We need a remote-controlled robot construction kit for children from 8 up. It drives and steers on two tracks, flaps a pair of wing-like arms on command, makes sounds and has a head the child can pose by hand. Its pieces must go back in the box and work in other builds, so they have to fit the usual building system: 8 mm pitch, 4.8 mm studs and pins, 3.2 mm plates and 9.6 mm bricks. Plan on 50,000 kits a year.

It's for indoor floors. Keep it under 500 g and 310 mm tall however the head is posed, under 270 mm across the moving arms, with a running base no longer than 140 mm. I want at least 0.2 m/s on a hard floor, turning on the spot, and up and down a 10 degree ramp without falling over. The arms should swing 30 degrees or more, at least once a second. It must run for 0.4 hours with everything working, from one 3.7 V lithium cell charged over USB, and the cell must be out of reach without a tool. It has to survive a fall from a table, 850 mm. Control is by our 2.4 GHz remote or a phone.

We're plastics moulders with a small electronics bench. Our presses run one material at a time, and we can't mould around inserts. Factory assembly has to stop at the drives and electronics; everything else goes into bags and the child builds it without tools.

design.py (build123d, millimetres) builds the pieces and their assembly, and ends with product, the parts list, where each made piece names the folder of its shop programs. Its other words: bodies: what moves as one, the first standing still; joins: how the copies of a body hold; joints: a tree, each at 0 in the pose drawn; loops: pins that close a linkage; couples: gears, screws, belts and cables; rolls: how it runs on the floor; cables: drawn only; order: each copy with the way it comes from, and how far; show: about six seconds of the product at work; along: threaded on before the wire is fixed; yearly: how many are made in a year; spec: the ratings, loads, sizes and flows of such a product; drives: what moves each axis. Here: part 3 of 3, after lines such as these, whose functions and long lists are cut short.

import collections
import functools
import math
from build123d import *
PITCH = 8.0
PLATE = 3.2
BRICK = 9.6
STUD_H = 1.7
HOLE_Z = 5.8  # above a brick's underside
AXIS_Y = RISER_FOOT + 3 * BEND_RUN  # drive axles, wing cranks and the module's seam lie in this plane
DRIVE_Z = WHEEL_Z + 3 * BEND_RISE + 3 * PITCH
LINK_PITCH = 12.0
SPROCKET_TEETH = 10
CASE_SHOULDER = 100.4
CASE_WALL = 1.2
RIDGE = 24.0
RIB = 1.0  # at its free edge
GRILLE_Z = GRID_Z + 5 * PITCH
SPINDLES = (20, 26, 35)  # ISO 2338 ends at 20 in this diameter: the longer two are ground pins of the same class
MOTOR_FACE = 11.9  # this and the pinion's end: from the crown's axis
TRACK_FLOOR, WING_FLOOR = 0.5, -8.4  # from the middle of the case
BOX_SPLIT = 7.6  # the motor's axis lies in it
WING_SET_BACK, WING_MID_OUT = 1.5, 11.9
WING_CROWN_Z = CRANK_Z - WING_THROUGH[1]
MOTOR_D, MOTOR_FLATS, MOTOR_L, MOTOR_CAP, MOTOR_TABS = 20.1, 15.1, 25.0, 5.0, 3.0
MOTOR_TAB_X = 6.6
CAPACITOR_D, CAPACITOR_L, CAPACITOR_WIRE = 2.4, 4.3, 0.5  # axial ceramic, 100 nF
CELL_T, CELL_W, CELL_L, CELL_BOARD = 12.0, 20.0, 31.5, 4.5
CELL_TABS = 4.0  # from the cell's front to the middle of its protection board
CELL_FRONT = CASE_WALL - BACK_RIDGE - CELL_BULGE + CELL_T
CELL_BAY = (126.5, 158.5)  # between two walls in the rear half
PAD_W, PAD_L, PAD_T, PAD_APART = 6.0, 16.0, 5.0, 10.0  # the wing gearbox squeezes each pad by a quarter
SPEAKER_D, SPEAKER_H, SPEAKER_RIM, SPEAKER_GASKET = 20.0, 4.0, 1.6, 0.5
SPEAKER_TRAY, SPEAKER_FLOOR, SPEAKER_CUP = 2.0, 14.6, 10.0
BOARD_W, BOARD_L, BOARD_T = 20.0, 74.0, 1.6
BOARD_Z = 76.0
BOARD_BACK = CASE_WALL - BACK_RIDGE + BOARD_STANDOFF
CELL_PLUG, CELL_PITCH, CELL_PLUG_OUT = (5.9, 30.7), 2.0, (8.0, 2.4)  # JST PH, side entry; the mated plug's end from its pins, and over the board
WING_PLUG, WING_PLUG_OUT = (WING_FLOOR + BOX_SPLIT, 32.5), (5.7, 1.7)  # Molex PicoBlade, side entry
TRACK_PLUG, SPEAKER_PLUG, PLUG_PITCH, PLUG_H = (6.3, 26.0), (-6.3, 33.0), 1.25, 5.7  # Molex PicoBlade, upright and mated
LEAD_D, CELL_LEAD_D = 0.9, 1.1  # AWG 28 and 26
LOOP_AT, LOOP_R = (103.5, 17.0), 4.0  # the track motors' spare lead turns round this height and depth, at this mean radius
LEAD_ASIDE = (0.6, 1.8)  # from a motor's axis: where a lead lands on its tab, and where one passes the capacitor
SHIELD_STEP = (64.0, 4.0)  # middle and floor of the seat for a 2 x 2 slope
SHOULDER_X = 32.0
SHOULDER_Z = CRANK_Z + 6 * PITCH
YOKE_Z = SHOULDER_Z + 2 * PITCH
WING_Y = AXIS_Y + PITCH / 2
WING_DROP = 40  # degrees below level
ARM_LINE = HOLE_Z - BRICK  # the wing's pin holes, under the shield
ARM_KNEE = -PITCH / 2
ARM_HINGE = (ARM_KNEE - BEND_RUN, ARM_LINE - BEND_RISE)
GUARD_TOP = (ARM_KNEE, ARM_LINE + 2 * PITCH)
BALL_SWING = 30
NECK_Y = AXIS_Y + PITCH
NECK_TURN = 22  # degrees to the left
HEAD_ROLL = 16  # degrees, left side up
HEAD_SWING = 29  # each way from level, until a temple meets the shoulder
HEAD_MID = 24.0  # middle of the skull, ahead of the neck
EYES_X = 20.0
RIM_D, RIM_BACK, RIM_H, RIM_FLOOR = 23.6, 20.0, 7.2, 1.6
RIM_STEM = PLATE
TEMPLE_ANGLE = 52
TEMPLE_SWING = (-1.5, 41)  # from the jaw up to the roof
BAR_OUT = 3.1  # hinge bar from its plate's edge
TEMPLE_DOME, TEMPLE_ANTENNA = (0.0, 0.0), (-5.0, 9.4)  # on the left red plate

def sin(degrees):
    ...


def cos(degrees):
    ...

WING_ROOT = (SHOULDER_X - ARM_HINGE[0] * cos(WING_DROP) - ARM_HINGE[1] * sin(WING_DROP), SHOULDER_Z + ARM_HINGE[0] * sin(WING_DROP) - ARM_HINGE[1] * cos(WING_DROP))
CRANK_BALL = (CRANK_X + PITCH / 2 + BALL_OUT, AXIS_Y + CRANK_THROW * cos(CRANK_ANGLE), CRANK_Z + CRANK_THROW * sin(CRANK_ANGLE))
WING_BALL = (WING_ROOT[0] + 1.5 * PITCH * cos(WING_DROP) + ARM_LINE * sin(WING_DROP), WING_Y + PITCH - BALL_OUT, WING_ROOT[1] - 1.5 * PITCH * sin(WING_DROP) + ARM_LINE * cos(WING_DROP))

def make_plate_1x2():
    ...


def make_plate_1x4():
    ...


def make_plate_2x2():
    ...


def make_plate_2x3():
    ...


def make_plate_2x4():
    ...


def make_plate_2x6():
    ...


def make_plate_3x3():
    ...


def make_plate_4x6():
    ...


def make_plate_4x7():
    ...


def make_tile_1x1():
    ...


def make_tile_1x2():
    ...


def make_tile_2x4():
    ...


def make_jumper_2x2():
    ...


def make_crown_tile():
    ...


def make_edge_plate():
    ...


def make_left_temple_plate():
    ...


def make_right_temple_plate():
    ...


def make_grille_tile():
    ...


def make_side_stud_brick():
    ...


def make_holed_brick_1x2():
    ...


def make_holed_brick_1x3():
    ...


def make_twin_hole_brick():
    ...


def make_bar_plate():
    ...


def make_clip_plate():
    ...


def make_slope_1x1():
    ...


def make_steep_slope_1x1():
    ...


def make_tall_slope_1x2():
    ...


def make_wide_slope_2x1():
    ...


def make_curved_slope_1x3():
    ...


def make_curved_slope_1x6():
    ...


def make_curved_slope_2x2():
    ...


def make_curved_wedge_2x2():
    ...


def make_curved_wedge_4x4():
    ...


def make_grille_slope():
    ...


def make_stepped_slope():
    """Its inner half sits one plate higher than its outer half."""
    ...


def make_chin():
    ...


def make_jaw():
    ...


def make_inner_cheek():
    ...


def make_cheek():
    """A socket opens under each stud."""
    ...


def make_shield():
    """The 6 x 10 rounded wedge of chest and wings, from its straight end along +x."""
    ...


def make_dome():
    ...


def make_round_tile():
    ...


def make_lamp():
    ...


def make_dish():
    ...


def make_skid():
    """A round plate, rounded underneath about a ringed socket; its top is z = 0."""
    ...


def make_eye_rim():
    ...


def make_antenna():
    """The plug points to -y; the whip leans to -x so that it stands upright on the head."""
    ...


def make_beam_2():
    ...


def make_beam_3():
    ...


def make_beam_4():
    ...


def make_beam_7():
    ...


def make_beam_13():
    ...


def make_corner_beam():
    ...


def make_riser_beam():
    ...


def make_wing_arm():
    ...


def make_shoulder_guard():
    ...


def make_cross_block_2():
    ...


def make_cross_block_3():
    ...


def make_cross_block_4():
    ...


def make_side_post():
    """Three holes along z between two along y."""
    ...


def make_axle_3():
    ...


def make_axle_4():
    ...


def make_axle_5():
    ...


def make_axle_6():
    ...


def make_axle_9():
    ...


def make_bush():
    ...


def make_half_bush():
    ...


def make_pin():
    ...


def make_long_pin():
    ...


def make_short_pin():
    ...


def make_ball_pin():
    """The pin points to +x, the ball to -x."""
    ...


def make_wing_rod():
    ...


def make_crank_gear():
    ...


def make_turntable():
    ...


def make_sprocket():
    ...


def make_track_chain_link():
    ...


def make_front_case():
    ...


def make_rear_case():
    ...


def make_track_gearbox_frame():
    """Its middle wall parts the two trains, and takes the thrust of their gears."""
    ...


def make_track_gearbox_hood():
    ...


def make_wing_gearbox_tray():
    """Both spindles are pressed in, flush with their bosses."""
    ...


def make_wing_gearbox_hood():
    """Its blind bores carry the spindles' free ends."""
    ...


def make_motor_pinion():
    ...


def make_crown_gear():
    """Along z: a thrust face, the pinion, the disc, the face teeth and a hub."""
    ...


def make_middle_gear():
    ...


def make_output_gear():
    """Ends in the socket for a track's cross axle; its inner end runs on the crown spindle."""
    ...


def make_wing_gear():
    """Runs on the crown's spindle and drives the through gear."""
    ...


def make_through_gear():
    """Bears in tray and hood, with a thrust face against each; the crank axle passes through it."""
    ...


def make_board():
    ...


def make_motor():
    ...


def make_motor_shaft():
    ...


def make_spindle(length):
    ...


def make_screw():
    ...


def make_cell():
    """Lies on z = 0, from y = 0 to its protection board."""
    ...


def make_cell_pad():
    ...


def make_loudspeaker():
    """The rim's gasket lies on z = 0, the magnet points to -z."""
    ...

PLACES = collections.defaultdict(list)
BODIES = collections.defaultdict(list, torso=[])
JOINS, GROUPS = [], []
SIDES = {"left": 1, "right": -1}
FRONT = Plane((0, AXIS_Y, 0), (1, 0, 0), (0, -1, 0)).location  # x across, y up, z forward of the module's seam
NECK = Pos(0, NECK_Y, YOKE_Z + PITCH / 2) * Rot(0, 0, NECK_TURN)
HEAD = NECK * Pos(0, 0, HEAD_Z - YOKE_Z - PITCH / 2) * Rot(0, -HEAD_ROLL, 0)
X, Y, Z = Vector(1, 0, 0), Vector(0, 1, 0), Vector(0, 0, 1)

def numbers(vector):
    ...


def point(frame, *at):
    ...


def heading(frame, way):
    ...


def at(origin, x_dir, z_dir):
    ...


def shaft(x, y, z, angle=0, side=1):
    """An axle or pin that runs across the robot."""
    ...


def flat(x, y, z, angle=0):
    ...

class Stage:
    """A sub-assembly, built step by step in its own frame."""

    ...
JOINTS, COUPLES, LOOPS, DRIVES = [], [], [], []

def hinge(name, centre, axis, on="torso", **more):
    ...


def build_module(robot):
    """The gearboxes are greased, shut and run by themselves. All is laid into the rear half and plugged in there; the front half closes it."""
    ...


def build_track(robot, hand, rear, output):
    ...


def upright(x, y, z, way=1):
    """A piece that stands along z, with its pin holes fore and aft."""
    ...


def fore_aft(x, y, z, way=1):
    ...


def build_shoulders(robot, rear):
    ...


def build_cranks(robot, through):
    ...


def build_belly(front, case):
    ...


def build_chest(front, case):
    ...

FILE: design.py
# ---------------------------------------------------------------- wings
def build_wing(robot, hand, crank_pin):
    s, body = SIDES[hand], f"{hand} wing"
    frame = at((s * WING_ROOT[0], WING_Y, WING_ROOT[1]), (s * cos(WING_DROP), 0, -sin(WING_DROP)), (s * sin(WING_DROP), 0, cos(WING_DROP)))
    wing, back = Stage(body, body, frame), s * Y

    def layer(k, a=0.0, n=0.0):
        """A beam or bush so many layers behind the wing's middle."""
        return at((a, s * k * PITCH, n), X, -Y)

    def pin_at(k, a, way=1, n=ARM_LINE):
        return at((a, s * k * PITCH, n), way * back, Z)

    shield = wing.put("Shield", Location())
    wing.put("Red wedge", flat(2 * PITCH, 0, BRICK, 180), Z, press=[shield])
    wing.put("Red slope", flat(4.5 * PITCH, 0, BRICK), Z, press=[shield])
    wing.put("Wing light", flat(6 * PITCH, 0, BRICK), Z, press=[shield])
    wing.put("Red curved slope", flat(SHIELD_STEP[0], 0, SHIELD_STEP[1]), Z, press=[shield])
    wing.put("Skid", flat(4 * PITCH, s * PITCH, 0), -Z, press=[shield])
    roots, arms = {way: Stage(f"{body} {end} root", body, frame) for end, way in (("front", -1), ("rear", 1))}, {}
    for way, root in roots.items():
        brick = root.put("Twin-hole brick", flat(PITCH, s * way * 2.5 * PITCH, -BRICK), press=[shield])
        inward = -way * back
        if way < 0:
            pins = [root.put("Black long pin", pin_at(-2, a), inward, snap=[brick]) for a in (PITCH / 2, 1.5 * PITCH)]
        else:
            pins = [root.put("Black pin", pin_at(2, PITCH / 2), inward, snap=[brick])]
        arms[way] = root.put("Wing arm", layer(1.5 * way), inward, **{"press" if way < 0 else "snap": pins})
        if way < 0:
            root.put("Wing spar", layer(-0.5, PITCH / 2, ARM_LINE), inward, snap=pins)
        else:
            ball = root.put("Ball pin", pin_at(1, 1.5 * PITCH), inward, snap=[arms[way]])
            crank_ball, wing_ball = (Vector(s * ball[0], *ball[1:]) for ball in (CRANK_BALL, WING_BALL))
            along = (wing_ball - crank_ball).normalized()
            root.put("Wing rod", frame.inverse() * at(crank_ball, along, s * X - along * along.dot(s * X)), inward, body=f"{hand} rod", snap=[ball, crank_pin])  # each eye snaps on its ball and swivels there
        wing.fit(root, -Z, 80)
    roller = Stage(f"{body} roller", body, frame)
    tie = roller.put("Grey axle 6", pin_at(0, GUARD_TOP[0], n=GUARD_TOP[1]))
    for k in (-0.5, 0.5, -1.5, 1.5):
        roller.put("Grey bush", layer(k, *GUARD_TOP), math.copysign(1, k) * back, press=[tie])
    wing.fit(roller, -X)
    for way, arm in arms.items():
        pin = wing.put("Short pin", pin_at(2 * way, ARM_KNEE, -way), way * back, snap=[arm])
        wing.put("Shoulder guard", layer(2.25 * way), way * back, press=[pin, tie])
        wing.put("Half bush", layer(2.75 * way, *GUARD_TOP), way * back, press=[tie])
    robot.fit(wing, s * X, 80)
    axle = robot.place("Axle 4", frame * pin_at(0, ARM_HINGE[0], n=ARM_HINGE[1]), body, press=list(arms.values()))
    robot.put("White bush", frame * layer(0.5, *ARM_HINGE), Z, body=body, press=[axle])
    robot.step([axle], Y, 60)
    hinge(body, (s * SHOULDER_X, AXIS_Y, SHOULDER_Z), -s * Y)
    JOINTS.append({"name": f"{hand} rod", "type": "ball", "on": body, "moves": f"{hand} rod", "at": numbers(wing_ball), "axis": numbers(Y), "range": {"tilt": [-BALL_SWING, BALL_SWING], "lean": [-BALL_SWING, BALL_SWING], "turn": [-45, 45]}})
    LOOPS.append({"between": [f"{hand} rod", "wing crank"], "type": "ball", "at": numbers(crank_ball), "axis": numbers(X)})


# ---------------------------------------------------------------- neck and head
def build_temple(head, s, bar_plate, bar):
    """A side of the head, clipped on its bar: x runs down its slope, and y backward on the left side."""
    frame = HEAD * Pos(s * bar.X, bar.Y, bar.Z) * Rot(0, 0, 90 - 90 * s) * Rot(0, TEMPLE_ANGLE, 0) * Pos(-PITCH / 2, 0, 2 * PLATE)
    name = f"{'left' if s > 0 else 'right'} temple"
    pod, red = Stage(name, name, frame), Pos(2 * PITCH, s * PITCH / 2, 0)
    clip = pod.put("Clip plate", flat(2.5 * PITCH, 0, -2 * PLATE), snap=[bar_plate])
    under = pod.put("Plate 2x4", flat(2 * PITCH, 0, -3 * PLATE), -Z, press=[clip])
    under = pod.put("Plate 2x3", flat(3 * PITCH, s * PITCH / 2, -4 * PLATE), -Z, press=[under])
    for piece, rows in (("Inner cheek", 2.5), ("Cheek", 3.5)):
        pod.put(piece, flat(rows * PITCH, s * PITCH / 2, -4 * PLATE - BRICK), -Z, press=[under])
    edge = pod.put("Edge plate", flat(2 * PITCH, 0, -PLATE, 90 - 90 * s), Z, press=[clip])
    plate = pod.put("Left temple plate" if s > 0 else "Right temple plate", red, Z, press=[edge])
    pod.put("Temple dome", red * flat(TEMPLE_DOME[0], s * TEMPLE_DOME[1], PLATE), Z, press=[plate])
    pod.put("Tile 1x1", red * flat(-1.5 * PITCH, -s * PITCH, PLATE), Z, press=[plate])
    pod.put("Slope 1x1", red * flat(1.5 * PITCH, s * PITCH, PLATE), Z, press=[plate])
    pod.put("Antenna", red * at((TEMPLE_ANTENNA[0], s * TEMPLE_ANTENNA[1], PLATE + STUD_H), X, -Y), Z, press=[plate])
    head.fit(pod, Vector(s * cos(TEMPLE_ANGLE), 0, -sin(TEMPLE_ANGLE)))
    return name, point(HEAD, s * bar.X, bar.Y, bar.Z), heading(HEAD, -s * Y), [clip, bar_plate]


def build_head():
    head = Stage("head", "head", HEAD)

    def on(across, ahead, plates, angle=0):
        """Rows of studs from the middle of the skull, and plates above its floor."""
        return flat(across * PITCH, -HEAD_MID - ahead * PITCH, BRICK - HOLE_Z + plates * PLATE, angle)

    floor = head.put("Plate 4x7", on(0, 0, 0))
    socket = head.put("Neck brick", on(0, -1.5, -3), -Z, press=[floor])
    head.put("Chin", on(0, 0.5, -3, -90), -Z, press=[floor])
    middle = head.put("Plate 3x3", on(0, -0.5, 1), Z, press=[floor])  # they leave a recess between the eyes
    upper, bars = [head.put("Plate 3x3", on(0, -0.5, 2), Z, press=[middle])], {}
    for s in SIDES.values():
        u = s * EYES_X / PITCH
        head.put("Jaw", on(u, -0.5, -3, -90), -Z, press=[floor])
        brick = head.put("Eye brick", on(u, 1.5, -3), -Z, press=[floor])
        side = head.put("Plate 2x4", on(u, 0, 1), Z, press=[floor])
        bars[s] = head.put("Bar plate", on(u, 1, 2, 90 - 90 * s), Z, press=[side])
        upper += [bars[s], head.put("Plate 2x2", on(u, -1, 2), Z, press=[side])]
        eye = at((s * EYES_X, -HEAD_MID - 2 * PITCH - RIM_STEM, 0), X, -Y)
        rim = head.put("Eye rim", eye, -Y, press=[brick])
        head.put("Eye lens", eye * Pos(0, 0, RIM_FLOOR), -Y, press=[rim])
    roof = head.put("Plate 4x7", on(0, 0, 3), Z, press=upper)
    head.put("Crown tile", on(0, 1, 4), Z, press=[roof])
    temples = []
    for s in SIDES.values():
        head.put("Tile 2x4", on(s * EYES_X / PITCH, 1, 4), Z, press=[roof])
        temples.append(build_temple(head, s, bars[s], on(EYES_X / PITCH + 1 + BAR_OUT / PITCH, 1, 2.5).position))
    return head, socket, temples


def build_neck(robot, socket):
    neck, fork, ear_z = Stage("neck", "neck", NECK), Stage("neck fork", "neck", NECK), 1.5 * PITCH
    pivot = robot.put("Black pin", at((0, NECK_Y, YOKE_Z + PITCH / 2), Z, X), Z, snap=[socket])
    table = neck.put("Turntable", Location())
    axle = fork.put("Axle 3", shaft(0, -PITCH / 2, ear_z + PITCH))
    middle = fork.put("Cross block 2", upright(0, -PITCH / 2, ear_z + 2 * PITCH, -1), X, press=[axle])
    for s in SIDES.values():
        pin = neck.put("Blue pin", fore_aft(s * PITCH, 0, ear_z), -Y, snap=[table])
        fork.put("Cross block 2", upright(s * PITCH, -PITCH / 2, ear_z), s * X, press=[axle], snap=[pin])
    neck.fit(fork, -Y)
    roll_pin = neck.put("Black pin", fore_aft(0, -PITCH, ear_z + 2 * PITCH), -Y, snap=[middle])
    head, brick, temples = build_head()
    neck.fit(head, -Y, 80)
    robot.fit(neck, Z, 80)
    hinge("neck", point(NECK, 0, 0, PITCH / 2), Z, holds_by=[pivot, table], after={"head": -HEAD_ROLL})  # all round with the head level
    hinge("head", point(HEAD, 0, -1.5 * PITCH, 0), heading(NECK, -Y), on="neck", range=[-HEAD_SWING - HEAD_ROLL, HEAD_SWING - HEAD_ROLL], holds_by=[roll_pin, brick], after={"neck": -NECK_TURN})
    for name, centre, axis, grip in temples:
        hinge(name, centre, axis, on="head", range=list(TEMPLE_SWING), holds_by=grip)


def build_robot():
    robot, front, idlers = Stage("robot", "torso"), Stage("front", "torso", FRONT), {}
    front.steps = robot.steps
    case, rear, outputs, through = build_module(robot)
    for hand in SIDES:
        idlers.update(build_track(robot, hand, rear, outputs[hand]))
    socket = build_shoulders(robot, rear)
    for hand, crank_pin in build_cranks(robot, through).items():
        build_wing(robot, hand, crank_pin)
    build_belly(front, case)
    build_chest(front, case)
    build_neck(robot, socket)
    return robot.steps, idlers


# ---------------------------------------------------------------- leads in the module
# All lie outside the closed gearboxes, and each pair ends in a keyed plug. A loop in each track motor's pair lets its plug be lifted and held.
def lead(colour, *points, d=LEAD_D):
    """Each point is (across, height, forward of the seam, the way on)."""
    return {"d": d, "finish": f"{colour} plastic", "through": [["torso", point(FRONT, x, z, out), heading(FRONT, way.normalized())] for x, z, out, way in points]}


def build_leads():
    leads, top, rise, ahead = [], BOARD_BACK + BOARD_T, Y, Z
    tabs, plugs = MOTOR_FACE + MOTOR_L + MOTOR_TABS - 0.4, top + PLUG_H
    for s in SIDES.values():  # track motors: forward over the motor's end, round a loop and back to the tabs
        x, end, (middle, out) = s * TRACK_PLUG[0], DRIVE_Z + tabs, LOOP_AT
        tab, beside = (s * (TRACK_FLOOR + BOX_SPLIT + aside) for aside in LEAD_ASIDE)
        for colour, k in (("red", -1), ("black", 1)):
            z, r = BOARD_Z + TRACK_PLUG[1] + k * PLUG_PITCH / 2, LOOP_R - k * PLUG_PITCH / 2
            centre, up = Vector((x + tab) / 2, middle, out), Vector((tab - x) / 2, r)
            loop = [(*(centre + up * sin(a) + ahead * r * cos(a)), up * cos(a) - ahead * r * sin(a)) for a in range(-90, 91, 45)]
            past = [(beside, end, way * CAPACITOR_L / 2, -ahead) for way in (1, -1)] if k < 0 else []
            leads.append(lead(colour, (x, z, plugs, ahead), (x, z, MOTOR_TAB_X, ahead), *loop, *past, (tab, end, k * MOTOR_TAB_X, -ahead)))
    for colour, k in (("red", -1), ("black", 1)):
        x = CELL_PLUG[0] + k * CELL_PITCH / 2  # cell: through the notch in its bay
        leads.append(lead(colour, (x, BOARD_Z + CELL_PLUG[1] + CELL_PLUG_OUT[0], top + CELL_PLUG_OUT[1], rise), (x, (sum(CELL_BAY) - CELL_L) / 2, CELL_FRONT - CELL_TABS, rise), d=CELL_LEAD_D))
        z, tag = BOARD_Z + SPEAKER_PLUG[1] + k * PLUG_PITCH / 2, GRILLE_Z + (SPEAKER_FLOOR + SPEAKER_CUP) / 4  # loudspeaker: between the two gearboxes
        between, back = CASE_SHOULDER + 1 + k * PLUG_PITCH / 2, RIDGE - CASE_WALL - SPEAKER_H - 0.5
        leads.append(lead(colour, (SPEAKER_PLUG[0], z, plugs, ahead), (-3.5, between, -1, ahead), (-3.5, between, 12, ahead), (-3 + k * 0.6, between - 7, back + k * 0.6, -rise), (k, tag, back, -rise)))
        x, end, behind = WING_PLUG[0] + k * PLUG_PITCH / 2, WING_CROWN_Z + tabs, CELL_FRONT + 1.8  # wing motor: between the cell's pads
        way = [(x, BOARD_Z + WING_PLUG[1] + WING_PLUG_OUT[0], top + WING_PLUG_OUT[1], rise), (x, CELL_BAY[0], behind, rise), (x, CELL_BAY[1] + RIB, behind, rise)]
        over = [(WING_PLUG[0] + LEAD_ASIDE[1], end + 1.6, out, ahead) for out in (-9, -1)] if k > 0 else []
        leads.append(lead(colour, *way, *over, (x, end, k * MOTOR_TAB_X - WING_SET_BACK, ahead)))
    return leads


STEPS, IDLERS = build_robot()

if __name__ == "__main__":
    assembly = Compound(children=[
        *[place * make_track_chain_link() for place in PLACES["Track chain link"]],  # Track chain link
        *[place * make_sprocket() for place in PLACES["Sprocket"]],  # Sprocket
        *[place * make_corner_beam() for place in PLACES["Corner beam"]],  # Corner beam
        *[place * make_beam_13() for place in PLACES["Track beam"]],  # Track beam
        *[place * make_riser_beam() for place in PLACES["Riser beam"]],  # Riser beam
        *[place * make_beam_3() for place in PLACES["Spacer beam"]],  # Spacer beam
        *[place * make_pin() for place in PLACES["Black pin"]],  # Black pin
        *[place * make_pin() for place in PLACES["Blue pin"]],  # Blue pin
        *[place * make_long_pin() for place in PLACES["Black long pin"]],  # Black long pin
        *[place * make_long_pin() for place in PLACES["Blue long pin"]],  # Blue long pin
        *[place * make_short_pin() for place in PLACES["Short pin"]],  # Short pin
        *[place * make_ball_pin() for place in PLACES["Ball pin"]],  # Ball pin
        *[place * make_axle_3() for place in PLACES["Axle 3"]],  # Axle 3
        *[place * make_axle_4() for place in PLACES["Axle 4"]],  # Axle 4
        *[place * make_axle_5() for place in PLACES["Axle 5"]],  # Axle 5
        *[place * make_axle_6() for place in PLACES["Axle 6"]],  # Axle 6
        *[place * make_axle_6() for place in PLACES["Grey axle 6"]],  # Grey axle 6
        *[place * make_axle_9() for place in PLACES["Axle 9"]],  # Axle 9
        *[place * make_bush() for place in PLACES["Black bush"]],  # Black bush
        *[place * make_bush() for place in PLACES["Grey bush"]],  # Grey bush
        *[place * make_bush() for place in PLACES["White bush"]],  # White bush
        *[place * make_half_bush() for place in PLACES["Half bush"]],  # Half bush
        *[place * make_front_case() for place in PLACES["Front case"]],  # Front case
        *[place * make_rear_case() for place in PLACES["Rear case"]],  # Rear case
        *[place * make_track_gearbox_frame() for place in PLACES["Track gearbox frame"]],  # Track gearbox frame
        *[place * make_track_gearbox_hood() for place in PLACES["Track gearbox hood"]],  # Track gearbox hood
        *[place * make_wing_gearbox_tray() for place in PLACES["Wing gearbox tray"]],  # Wing gearbox tray
        *[place * make_wing_gearbox_hood() for place in PLACES["Wing gearbox hood"]],  # Wing gearbox hood
        *[place * make_motor_pinion() for place in PLACES["Motor pinion"]],  # Motor pinion
        *[place * make_crown_gear() for place in PLACES["Crown gear"]],  # Crown gear
        *[place * make_middle_gear() for place in PLACES["Middle gear"]],  # Middle gear
        *[place * make_output_gear() for place in PLACES["Output gear"]],  # Output gear
        *[place * make_wing_gear() for place in PLACES["Wing gear"]],  # Wing gear
        *[place * make_through_gear() for place in PLACES["Through gear"]],  # Through gear
        *[place * make_side_post() for place in PLACES["Side post"]],  # Side post
        *[place * make_beam_7() for place in PLACES["Back beam"]],  # Back beam
        *[place * make_cross_block_2() for place in PLACES["Cross block 2"]],  # Cross block 2
        *[place * make_cross_block_3() for place in PLACES["Cross block 3"]],  # Cross block 3
        *[place * make_cross_block_4() for place in PLACES["Cross block 4"]],  # Cross block 4
        *[place * make_beam_2() for place in PLACES["Shoulder spacer"]],  # Shoulder spacer
        *[place * make_crank_gear() for place in PLACES["Crank gear"]],  # Crank gear
        *[place * make_wing_rod() for place in PLACES["Wing rod"]],  # Wing rod
        *[place * make_plate_1x2() for place in PLACES["Plate 1x2"]],  # Plate 1x2
        *[place * make_plate_1x4() for place in PLACES["Plate 1x4"]],  # Plate 1x4
        *[place * make_plate_2x2() for place in PLACES["Plate 2x2"]],  # Plate 2x2
        *[place * make_plate_2x3() for place in PLACES["Plate 2x3"]],  # Plate 2x3
        *[place * make_plate_2x4() for place in PLACES["Plate 2x4"]],  # Plate 2x4
        *[place * make_plate_2x6() for place in PLACES["Plate 2x6"]],  # Plate 2x6
        *[place * make_plate_3x3() for place in PLACES["Plate 3x3"]],  # Plate 3x3
        *[place * make_plate_4x6() for place in PLACES["Plate 4x6"]],  # Plate 4x6
        *[place * make_plate_4x7() for place in PLACES["Plate 4x7"]],  # Plate 4x7
        *[place * make_jaw() for place in PLACES["Jaw"]],  # Jaw
        *[place * make_plate_2x2() for place in PLACES["Dark red plate"]],  # Dark red plate
        *[place * make_tile_1x1() for place in PLACES["Tile 1x1"]],  # Tile 1x1
        *[place * make_tile_1x2() for place in PLACES["Tile 1x2"]],  # Tile 1x2
        *[place * make_tile_2x4() for place in PLACES["Tile 2x4"]],  # Tile 2x4
        *[place * make_stepped_slope() for place in PLACES["Stepped slope"]],  # Stepped slope
        *[place * make_curved_slope_1x6() for place in PLACES["Curved slope 1x6"]],  # Curved slope 1x6
        *[place * make_shield() for place in PLACES["Shield"]],  # Shield
        *[place * make_side_stud_brick() for place in PLACES["Side-stud brick"]],  # Side-stud brick
        *[place * make_grille_slope() for place in PLACES["Grille slope"]],  # Grille slope
        *[place * make_lamp() for place in PLACES["Amber lamp"]],  # Amber lamp
        *[place * make_grille_tile() for place in PLACES["Grille tile"]],  # Grille tile
        *[place * make_steep_slope_1x1() for place in PLACES["Steep slope"]],  # Steep slope
        *[place * make_tall_slope_1x2() for place in PLACES["Tall slope"]],  # Tall slope
        *[place * make_curved_slope_1x3() for place in PLACES["Curved slope 1x3"]],  # Curved slope 1x3
        *[place * make_jumper_2x2() for place in PLACES["Jumper plate"]],  # Jumper plate
        *[place * make_dish() for place in PLACES["Chest dish"]],  # Chest dish
        *[place * make_curved_wedge_2x2() for place in PLACES["Grey wedge"]],  # Grey wedge
        *[place * make_curved_slope_2x2() for place in PLACES["Grey curved slope"]],  # Grey curved slope
        *[place * make_curved_wedge_4x4() for place in PLACES["Red wedge"]],  # Red wedge
        *[place * make_wide_slope_2x1() for place in PLACES["Red slope"]],  # Red slope
        *[place * make_round_tile() for place in PLACES["Wing light"]],  # Wing light
        *[place * make_curved_slope_2x2() for place in PLACES["Red curved slope"]],  # Red curved slope
        *[place * make_skid() for place in PLACES["Skid"]],  # Skid
        *[place * make_twin_hole_brick() for place in PLACES["Twin-hole brick"]],  # Twin-hole brick
        *[place * make_wing_arm() for place in PLACES["Wing arm"]],  # Wing arm
        *[place * make_beam_4() for place in PLACES["Wing spar"]],  # Wing spar
        *[place * make_shoulder_guard() for place in PLACES["Shoulder guard"]],  # Shoulder guard
        *[place * make_turntable() for place in PLACES["Turntable"]],  # Turntable
        *[place * make_holed_brick_1x3() for place in PLACES["Neck brick"]],  # Neck brick
        *[place * make_holed_brick_1x2() for place in PLACES["Eye brick"]],  # Eye brick
        *[place * make_chin() for place in PLACES["Chin"]],  # Chin
        *[place * make_bar_plate() for place in PLACES["Bar plate"]],  # Bar plate
        *[place * make_crown_tile() for place in PLACES["Crown tile"]],  # Crown tile

        *[place * make_eye_rim() for place in PLACES["Eye rim"]],  # Eye rim
        *[place * make_dome() for place in PLACES["Eye lens"]],  # Eye lens
        *[place * make_clip_plate() for place in PLACES["Clip plate"]],  # Clip plate
        *[place * make_inner_cheek() for place in PLACES["Inner cheek"]],  # Inner cheek
        *[place * make_cheek() for place in PLACES["Cheek"]],  # Cheek
        *[place * make_edge_plate() for place in PLACES["Edge plate"]],  # Edge plate
        *[place * make_left_temple_plate() for place in PLACES["Left temple plate"]],  # Left temple plate
        *[place * make_right_temple_plate() for place in PLACES["Right temple plate"]],  # Right temple plate
        *[place * make_dome() for place in PLACES["Temple dome"]],  # Temple dome
        *[place * make_slope_1x1() for place in PLACES["Slope 1x1"]],  # Slope 1x1
        *[place * make_antenna() for place in PLACES["Antenna"]],  # Antenna
        *[place * make_board() for place in PLACES["Board"]],  # Board
        *[place * make_motor() for place in PLACES["Motor"]],  # Motor
        *[place * make_motor_shaft() for place in PLACES["Motor shaft"]],  # Motor shaft
        *[place * make_spindle(SPINDLES[0]) for place in PLACES["Wing spindle"]],  # Wing spindle
        *[place * make_spindle(SPINDLES[1]) for place in PLACES["Crown spindle"]],  # Crown spindle
        *[place * make_spindle(SPINDLES[2]) for place in PLACES["Middle spindle"]],  # Middle spindle
        *[place * make_screw() for place in PLACES["Screw"]],  # Screw
        *[place * make_cell() for place in PLACES["Cell"]],  # Cell
        *[place * make_cell_pad() for place in PLACES["Cell pad"]],  # Cell pad
        *[place * make_loudspeaker() for place in PLACES["Loudspeaker"]],  # Loudspeaker
    ])

ABS, POM, PC, PP = "ABS", "acetal (POM)", "PC", "PP"
WHITE, NATURAL, LIGHT_GREY, GREY, DARK_GREY, BLACK = "#f0f0f0 plastic", "#efeade plastic", "#cfcfd1 plastic", "#939598 plastic", "#55575a plastic", "#151515 plastic"
RED, DARK_RED, BLUE = "#d8120f plastic", "#6e0f0f plastic", "#23308f plastic"
CLEAR_BLUE, CLEAR_TEAL, CLEAR_PINK, AMBER = "translucent #00a5e8 plastic", "translucent #0880ac plastic", "translucent #e0b4b8 plastic", "translucent #e09a10 plastic"
MOULDED = {  # folder, material, colour; lamps, lights and lenses are tinted pieces with nothing lit behind them
    "Track chain link": ("track_chain_link", POM, BLACK),
    "Sprocket": ("sprocket", ABS, BLACK),
    "Corner beam": ("corner_beam", ABS, BLACK),
    "Track beam": ("beam_13", ABS, BLACK),
    "Riser beam": ("riser_beam", ABS, BLACK),
    "Spacer beam": ("beam_3", ABS, BLACK),
    "Black pin": ("pin", POM, BLACK),
    "Blue pin": ("pin", POM, BLUE),
    "Black long pin": ("long_pin", POM, BLACK),
    "Blue long pin": ("long_pin", POM, BLUE),
    "Short pin": ("short_pin", POM, LIGHT_GREY),
    "Ball pin": ("ball_pin", POM, BLACK),
    "Axle 3": ("axle_3", POM, LIGHT_GREY),
    "Axle 4": ("axle_4", POM, LIGHT_GREY),
    "Axle 5": ("axle_5", POM, BLACK),
    "Axle 6": ("axle_6", POM, BLACK),
    "Grey axle 6": ("axle_6", POM, LIGHT_GREY),
    "Axle 9": ("axle_9", POM, BLACK),
    "Black bush": ("bush", ABS, BLACK),
    "Grey bush": ("bush", ABS, GREY),
    "White bush": ("bush", ABS, WHITE),
    "Half bush": ("half_bush", ABS, LIGHT_GREY),
    "Front case": ("front_case", ABS, WHITE),
    "Rear case": ("rear_case", ABS, DARK_GREY),
    "Track gearbox frame": ("track_gearbox_frame", ABS, DARK_GREY),
    "Track gearbox hood": ("track_gearbox_hood", ABS, DARK_GREY),
    "Wing gearbox tray": ("wing_gearbox_tray", ABS, DARK_GREY),
    "Wing gearbox hood": ("wing_gearbox_hood", ABS, DARK_GREY),
    "Motor pinion": ("motor_pinion", POM, NATURAL),
    "Crown gear": ("crown_gear", POM, NATURAL),
    "Middle gear": ("middle_gear", POM, NATURAL),
    "Output gear": ("output_gear", POM, DARK_GREY),
    "Wing gear": ("wing_gear", POM, NATURAL),
    "Through gear": ("through_gear", POM, DARK_GREY),
    "Side post": ("side_post", ABS, WHITE),
    "Back beam": ("beam_7", ABS, WHITE),
    "Cross block 2": ("cross_block_2", ABS, WHITE),
    "Cross block 3": ("cross_block_3", ABS, WHITE),
    "Cross block 4": ("cross_block_4", ABS, WHITE),
    "Shoulder spacer": ("beam_2", ABS, WHITE),
    "Crank gear": ("crank_gear", POM, BLACK),
    "Wing rod": ("wing_rod", POM, BLACK),
    "Plate 1x2": ("plate_1x2", ABS, WHITE),
    "Plate 1x4": ("plate_1x4", ABS, WHITE),
    "Plate 2x2": ("plate_2x2", ABS, WHITE),
    "Plate 2x3": ("plate_2x3", ABS, WHITE),
    "Plate 2x4": ("plate_2x4", ABS, WHITE),
    "Plate 2x6": ("plate_2x6", ABS, WHITE),
    "Plate 3x3": ("plate_3x3", ABS, WHITE),
    "Plate 4x6": ("plate_4x6", ABS, WHITE),
    "Plate 4x7": ("plate_4x7", ABS, WHITE),
    "Jaw": ("jaw", ABS, WHITE),
    "Dark red plate": ("plate_2x2", ABS, DARK_RED),
    "Tile 1x1": ("tile_1x1", ABS, WHITE),
    "Tile 1x2": ("tile_1x2", ABS, WHITE),
    "Tile 2x4": ("tile_2x4", ABS, WHITE),
    "Stepped slope": ("stepped_slope", ABS, WHITE),
    "Curved slope 1x6": ("curved_slope_1x6", ABS, WHITE),
    "Shield": ("shield", ABS, WHITE),
    "Side-stud brick": ("side_stud_brick", ABS, WHITE),
    "Grille slope": ("grille_slope", ABS, GREY),
    "Amber lamp": ("lamp", PC, AMBER),
    "Grille tile": ("grille_tile", ABS, RED),
    "Steep slope": ("steep_slope_1x1", ABS, WHITE),
    "Tall slope": ("tall_slope_1x2", ABS, WHITE),
    "Curved slope 1x3": ("curved_slope_1x3", ABS, WHITE),
    "Jumper plate": ("jumper_2x2", ABS, DARK_RED),
    "Chest dish": ("dish", PC, CLEAR_BLUE),
    "Grey wedge": ("curved_wedge_2x2", ABS, GREY),
    "Grey curved slope": ("curved_slope_2x2", ABS, GREY),
    "Red wedge": ("curved_wedge_4x4", ABS, RED),
    "Red slope": ("wide_slope_2x1", ABS, RED),
    "Wing light": ("round_tile", PC, CLEAR_BLUE),
    "Red curved slope": ("curved_slope_2x2", ABS, RED),
    "Skid": ("skid", ABS, WHITE),
    "Twin-hole brick": ("twin_hole_brick", ABS, WHITE),
    "Wing arm": ("wing_arm", ABS, LIGHT_GREY),
    "Wing spar": ("beam_4", ABS, WHITE),
    "Shoulder guard": ("shoulder_guard", ABS, GREY),
    "Turntable": ("turntable", POM, LIGHT_GREY),
    "Neck brick": ("holed_brick_1x3", ABS, WHITE),
    "Eye brick": ("holed_brick_1x2", ABS, WHITE),
    "Chin": ("chin", ABS, WHITE),
    "Bar plate": ("bar_plate", ABS, WHITE),
    "Crown tile": ("crown_tile", ABS, WHITE),
    "Eye rim": ("eye_rim", ABS, RED),
    "Eye lens": ("dome", PC, CLEAR_TEAL),
    "Clip plate": ("clip_plate", ABS, WHITE),
    "Inner cheek": ("inner_cheek", ABS, WHITE),
    "Cheek": ("cheek", ABS, WHITE),
    "Edge plate": ("edge_plate", ABS, WHITE),
    "Left temple plate": ("left_temple_plate", ABS, RED),
    "Right temple plate": ("right_temple_plate", ABS, RED),
    "Temple dome": ("dome", PC, CLEAR_PINK),
    "Slope 1x1": ("slope_1x1", ABS, WHITE),
    "Antenna": ("antenna", PP, BLACK),
}
MOTOR = "small brushed DC motor 130, 6 V, 12500 rpm, knurled shaft, with 100 nF suppression capacitor"  # a 6 ohm winding: through its bridge it runs at 7050 rpm, and stalls at 0.47 A and 1.7 mN m

product = {
    "name": "Tracked building block robot",
    "yearly": 50000,
    "pieces": {
        **{name: {"folder": folder, "material": material, "finish": finish} for name, (folder, material, finish) in MOULDED.items()},
        "Board": {"folder": "board", "material": "FR4", "finish": "green plastic"},
        "Motor": {"bought": MOTOR, "material": "steel", "finish": "zinc steel", "grams": 16.6},
        "Motor shaft": {"bought": MOTOR, "material": "steel", "finish": "steel", "grams": 0.3},
        **{name: {"bought": f"ISO2338 2x{length}"} for name, length in zip(("Wing spindle", "Crown spindle", "Middle spindle"), SPINDLES)},
        "Screw": {"bought": "TAPPING 2.2x6.5"},
        "Cell": {"bought": "lithium pouch cell 122030, 3.7 V, 0.6 Ah, 10 C, with protection circuit and thermistor", "material": "aluminium", "finish": "aluminium", "grams": 13.5},
        "Cell pad": {"bought": f"self-adhesive foam pad {PAD_W:g} x {PAD_L:g} x {PAD_T:g}", "material": "foam", "finish": "black foam", "grams": 0.05},
        "Loudspeaker": {"bought": "mylar cone loudspeaker, 20 mm, 8 ohm, 0.5 W", "material": "steel", "finish": "black plastic", "grams": 2.5},
    },
    "bodies": dict(BODIES),
    "joins": JOINS,
    "joints": JOINTS,
    "loops": LOOPS,
    "couples": COUPLES,
    "drives": DRIVES,
    "rolls": {"along": [0, -1, 0], "wheels": []},
    # Rails: the cell gives 3.7 V through plug J1 (2 A), the 2 A resettable fuse F1 and the transistor Q1 that the slide switch turns on: 1.0 A with all
    # motors at their rated torque, 1.6 A with all stalled and the loudspeaker on. The switch cuts all drives. The cell's own circuit reads its thermistor, so it has two leads.
    # U4 makes 3.0 V, 30 mA for the radio U1. USB J6 gives 5 V, 0.22 A to the charger U5 and the lamp D1, and holds Q1 off through D4: nothing runs while it charges.
    # Left motor: U2 bridge A, plug J2. Right motor: U2 bridge B, J3. Wing motor: U3 bridge A, J4. Each takes 0.3 A at its rated torque; its bridge chops at 0.5 A,
    # and U1 reads the shunt and switches a motor off after a stall of 1 s. So that the robot does not pitch over, U1 reads the cell's voltage
    # and trims U2 to hold the tracks' free speed to 0.25 m/s at any charge, and takes 0.6 s between rest and full speed, forward or back.
    # Each motor has 100 nF across its tabs.
    # Loudspeaker: U3 bridge B, J5, 0.2 A. The plugs J2 to J5 bear 1 A. The cell's leads are AWG 26, the others AWG 28. There are no brakes, encoders or other sensors.
    "cables": build_leads(),
    "order": GROUPS + STEPS,
    "show": [
        {"move": {"head": -HEAD_ROLL}, "seconds": 0.6},
        {"move": {"neck": -NECK_TURN, "wing crank": 360}, "seconds": 1.4},
        {"move": {"left track": 360, "right track": 360, **dict.fromkeys(IDLERS, 360), "roll": SPROCKET_TEETH * LINK_PITCH, "wing crank": -360}, "seconds": 2.5, "steady": True},
        {"move": {"neck": 0, "head": 0, "wing crank": 0}, "seconds": 1.5},
    ],
    "spec": {
        "size": [None, 128, 280],  # the width depends on how the wings stand
        "grams": 455,
        "volts": 3.7,
        "run_hours": 0.4,
        "use": "toy, indoor",  # a kit for ages 8 and up
        "drop_mm": 850,
    },
}
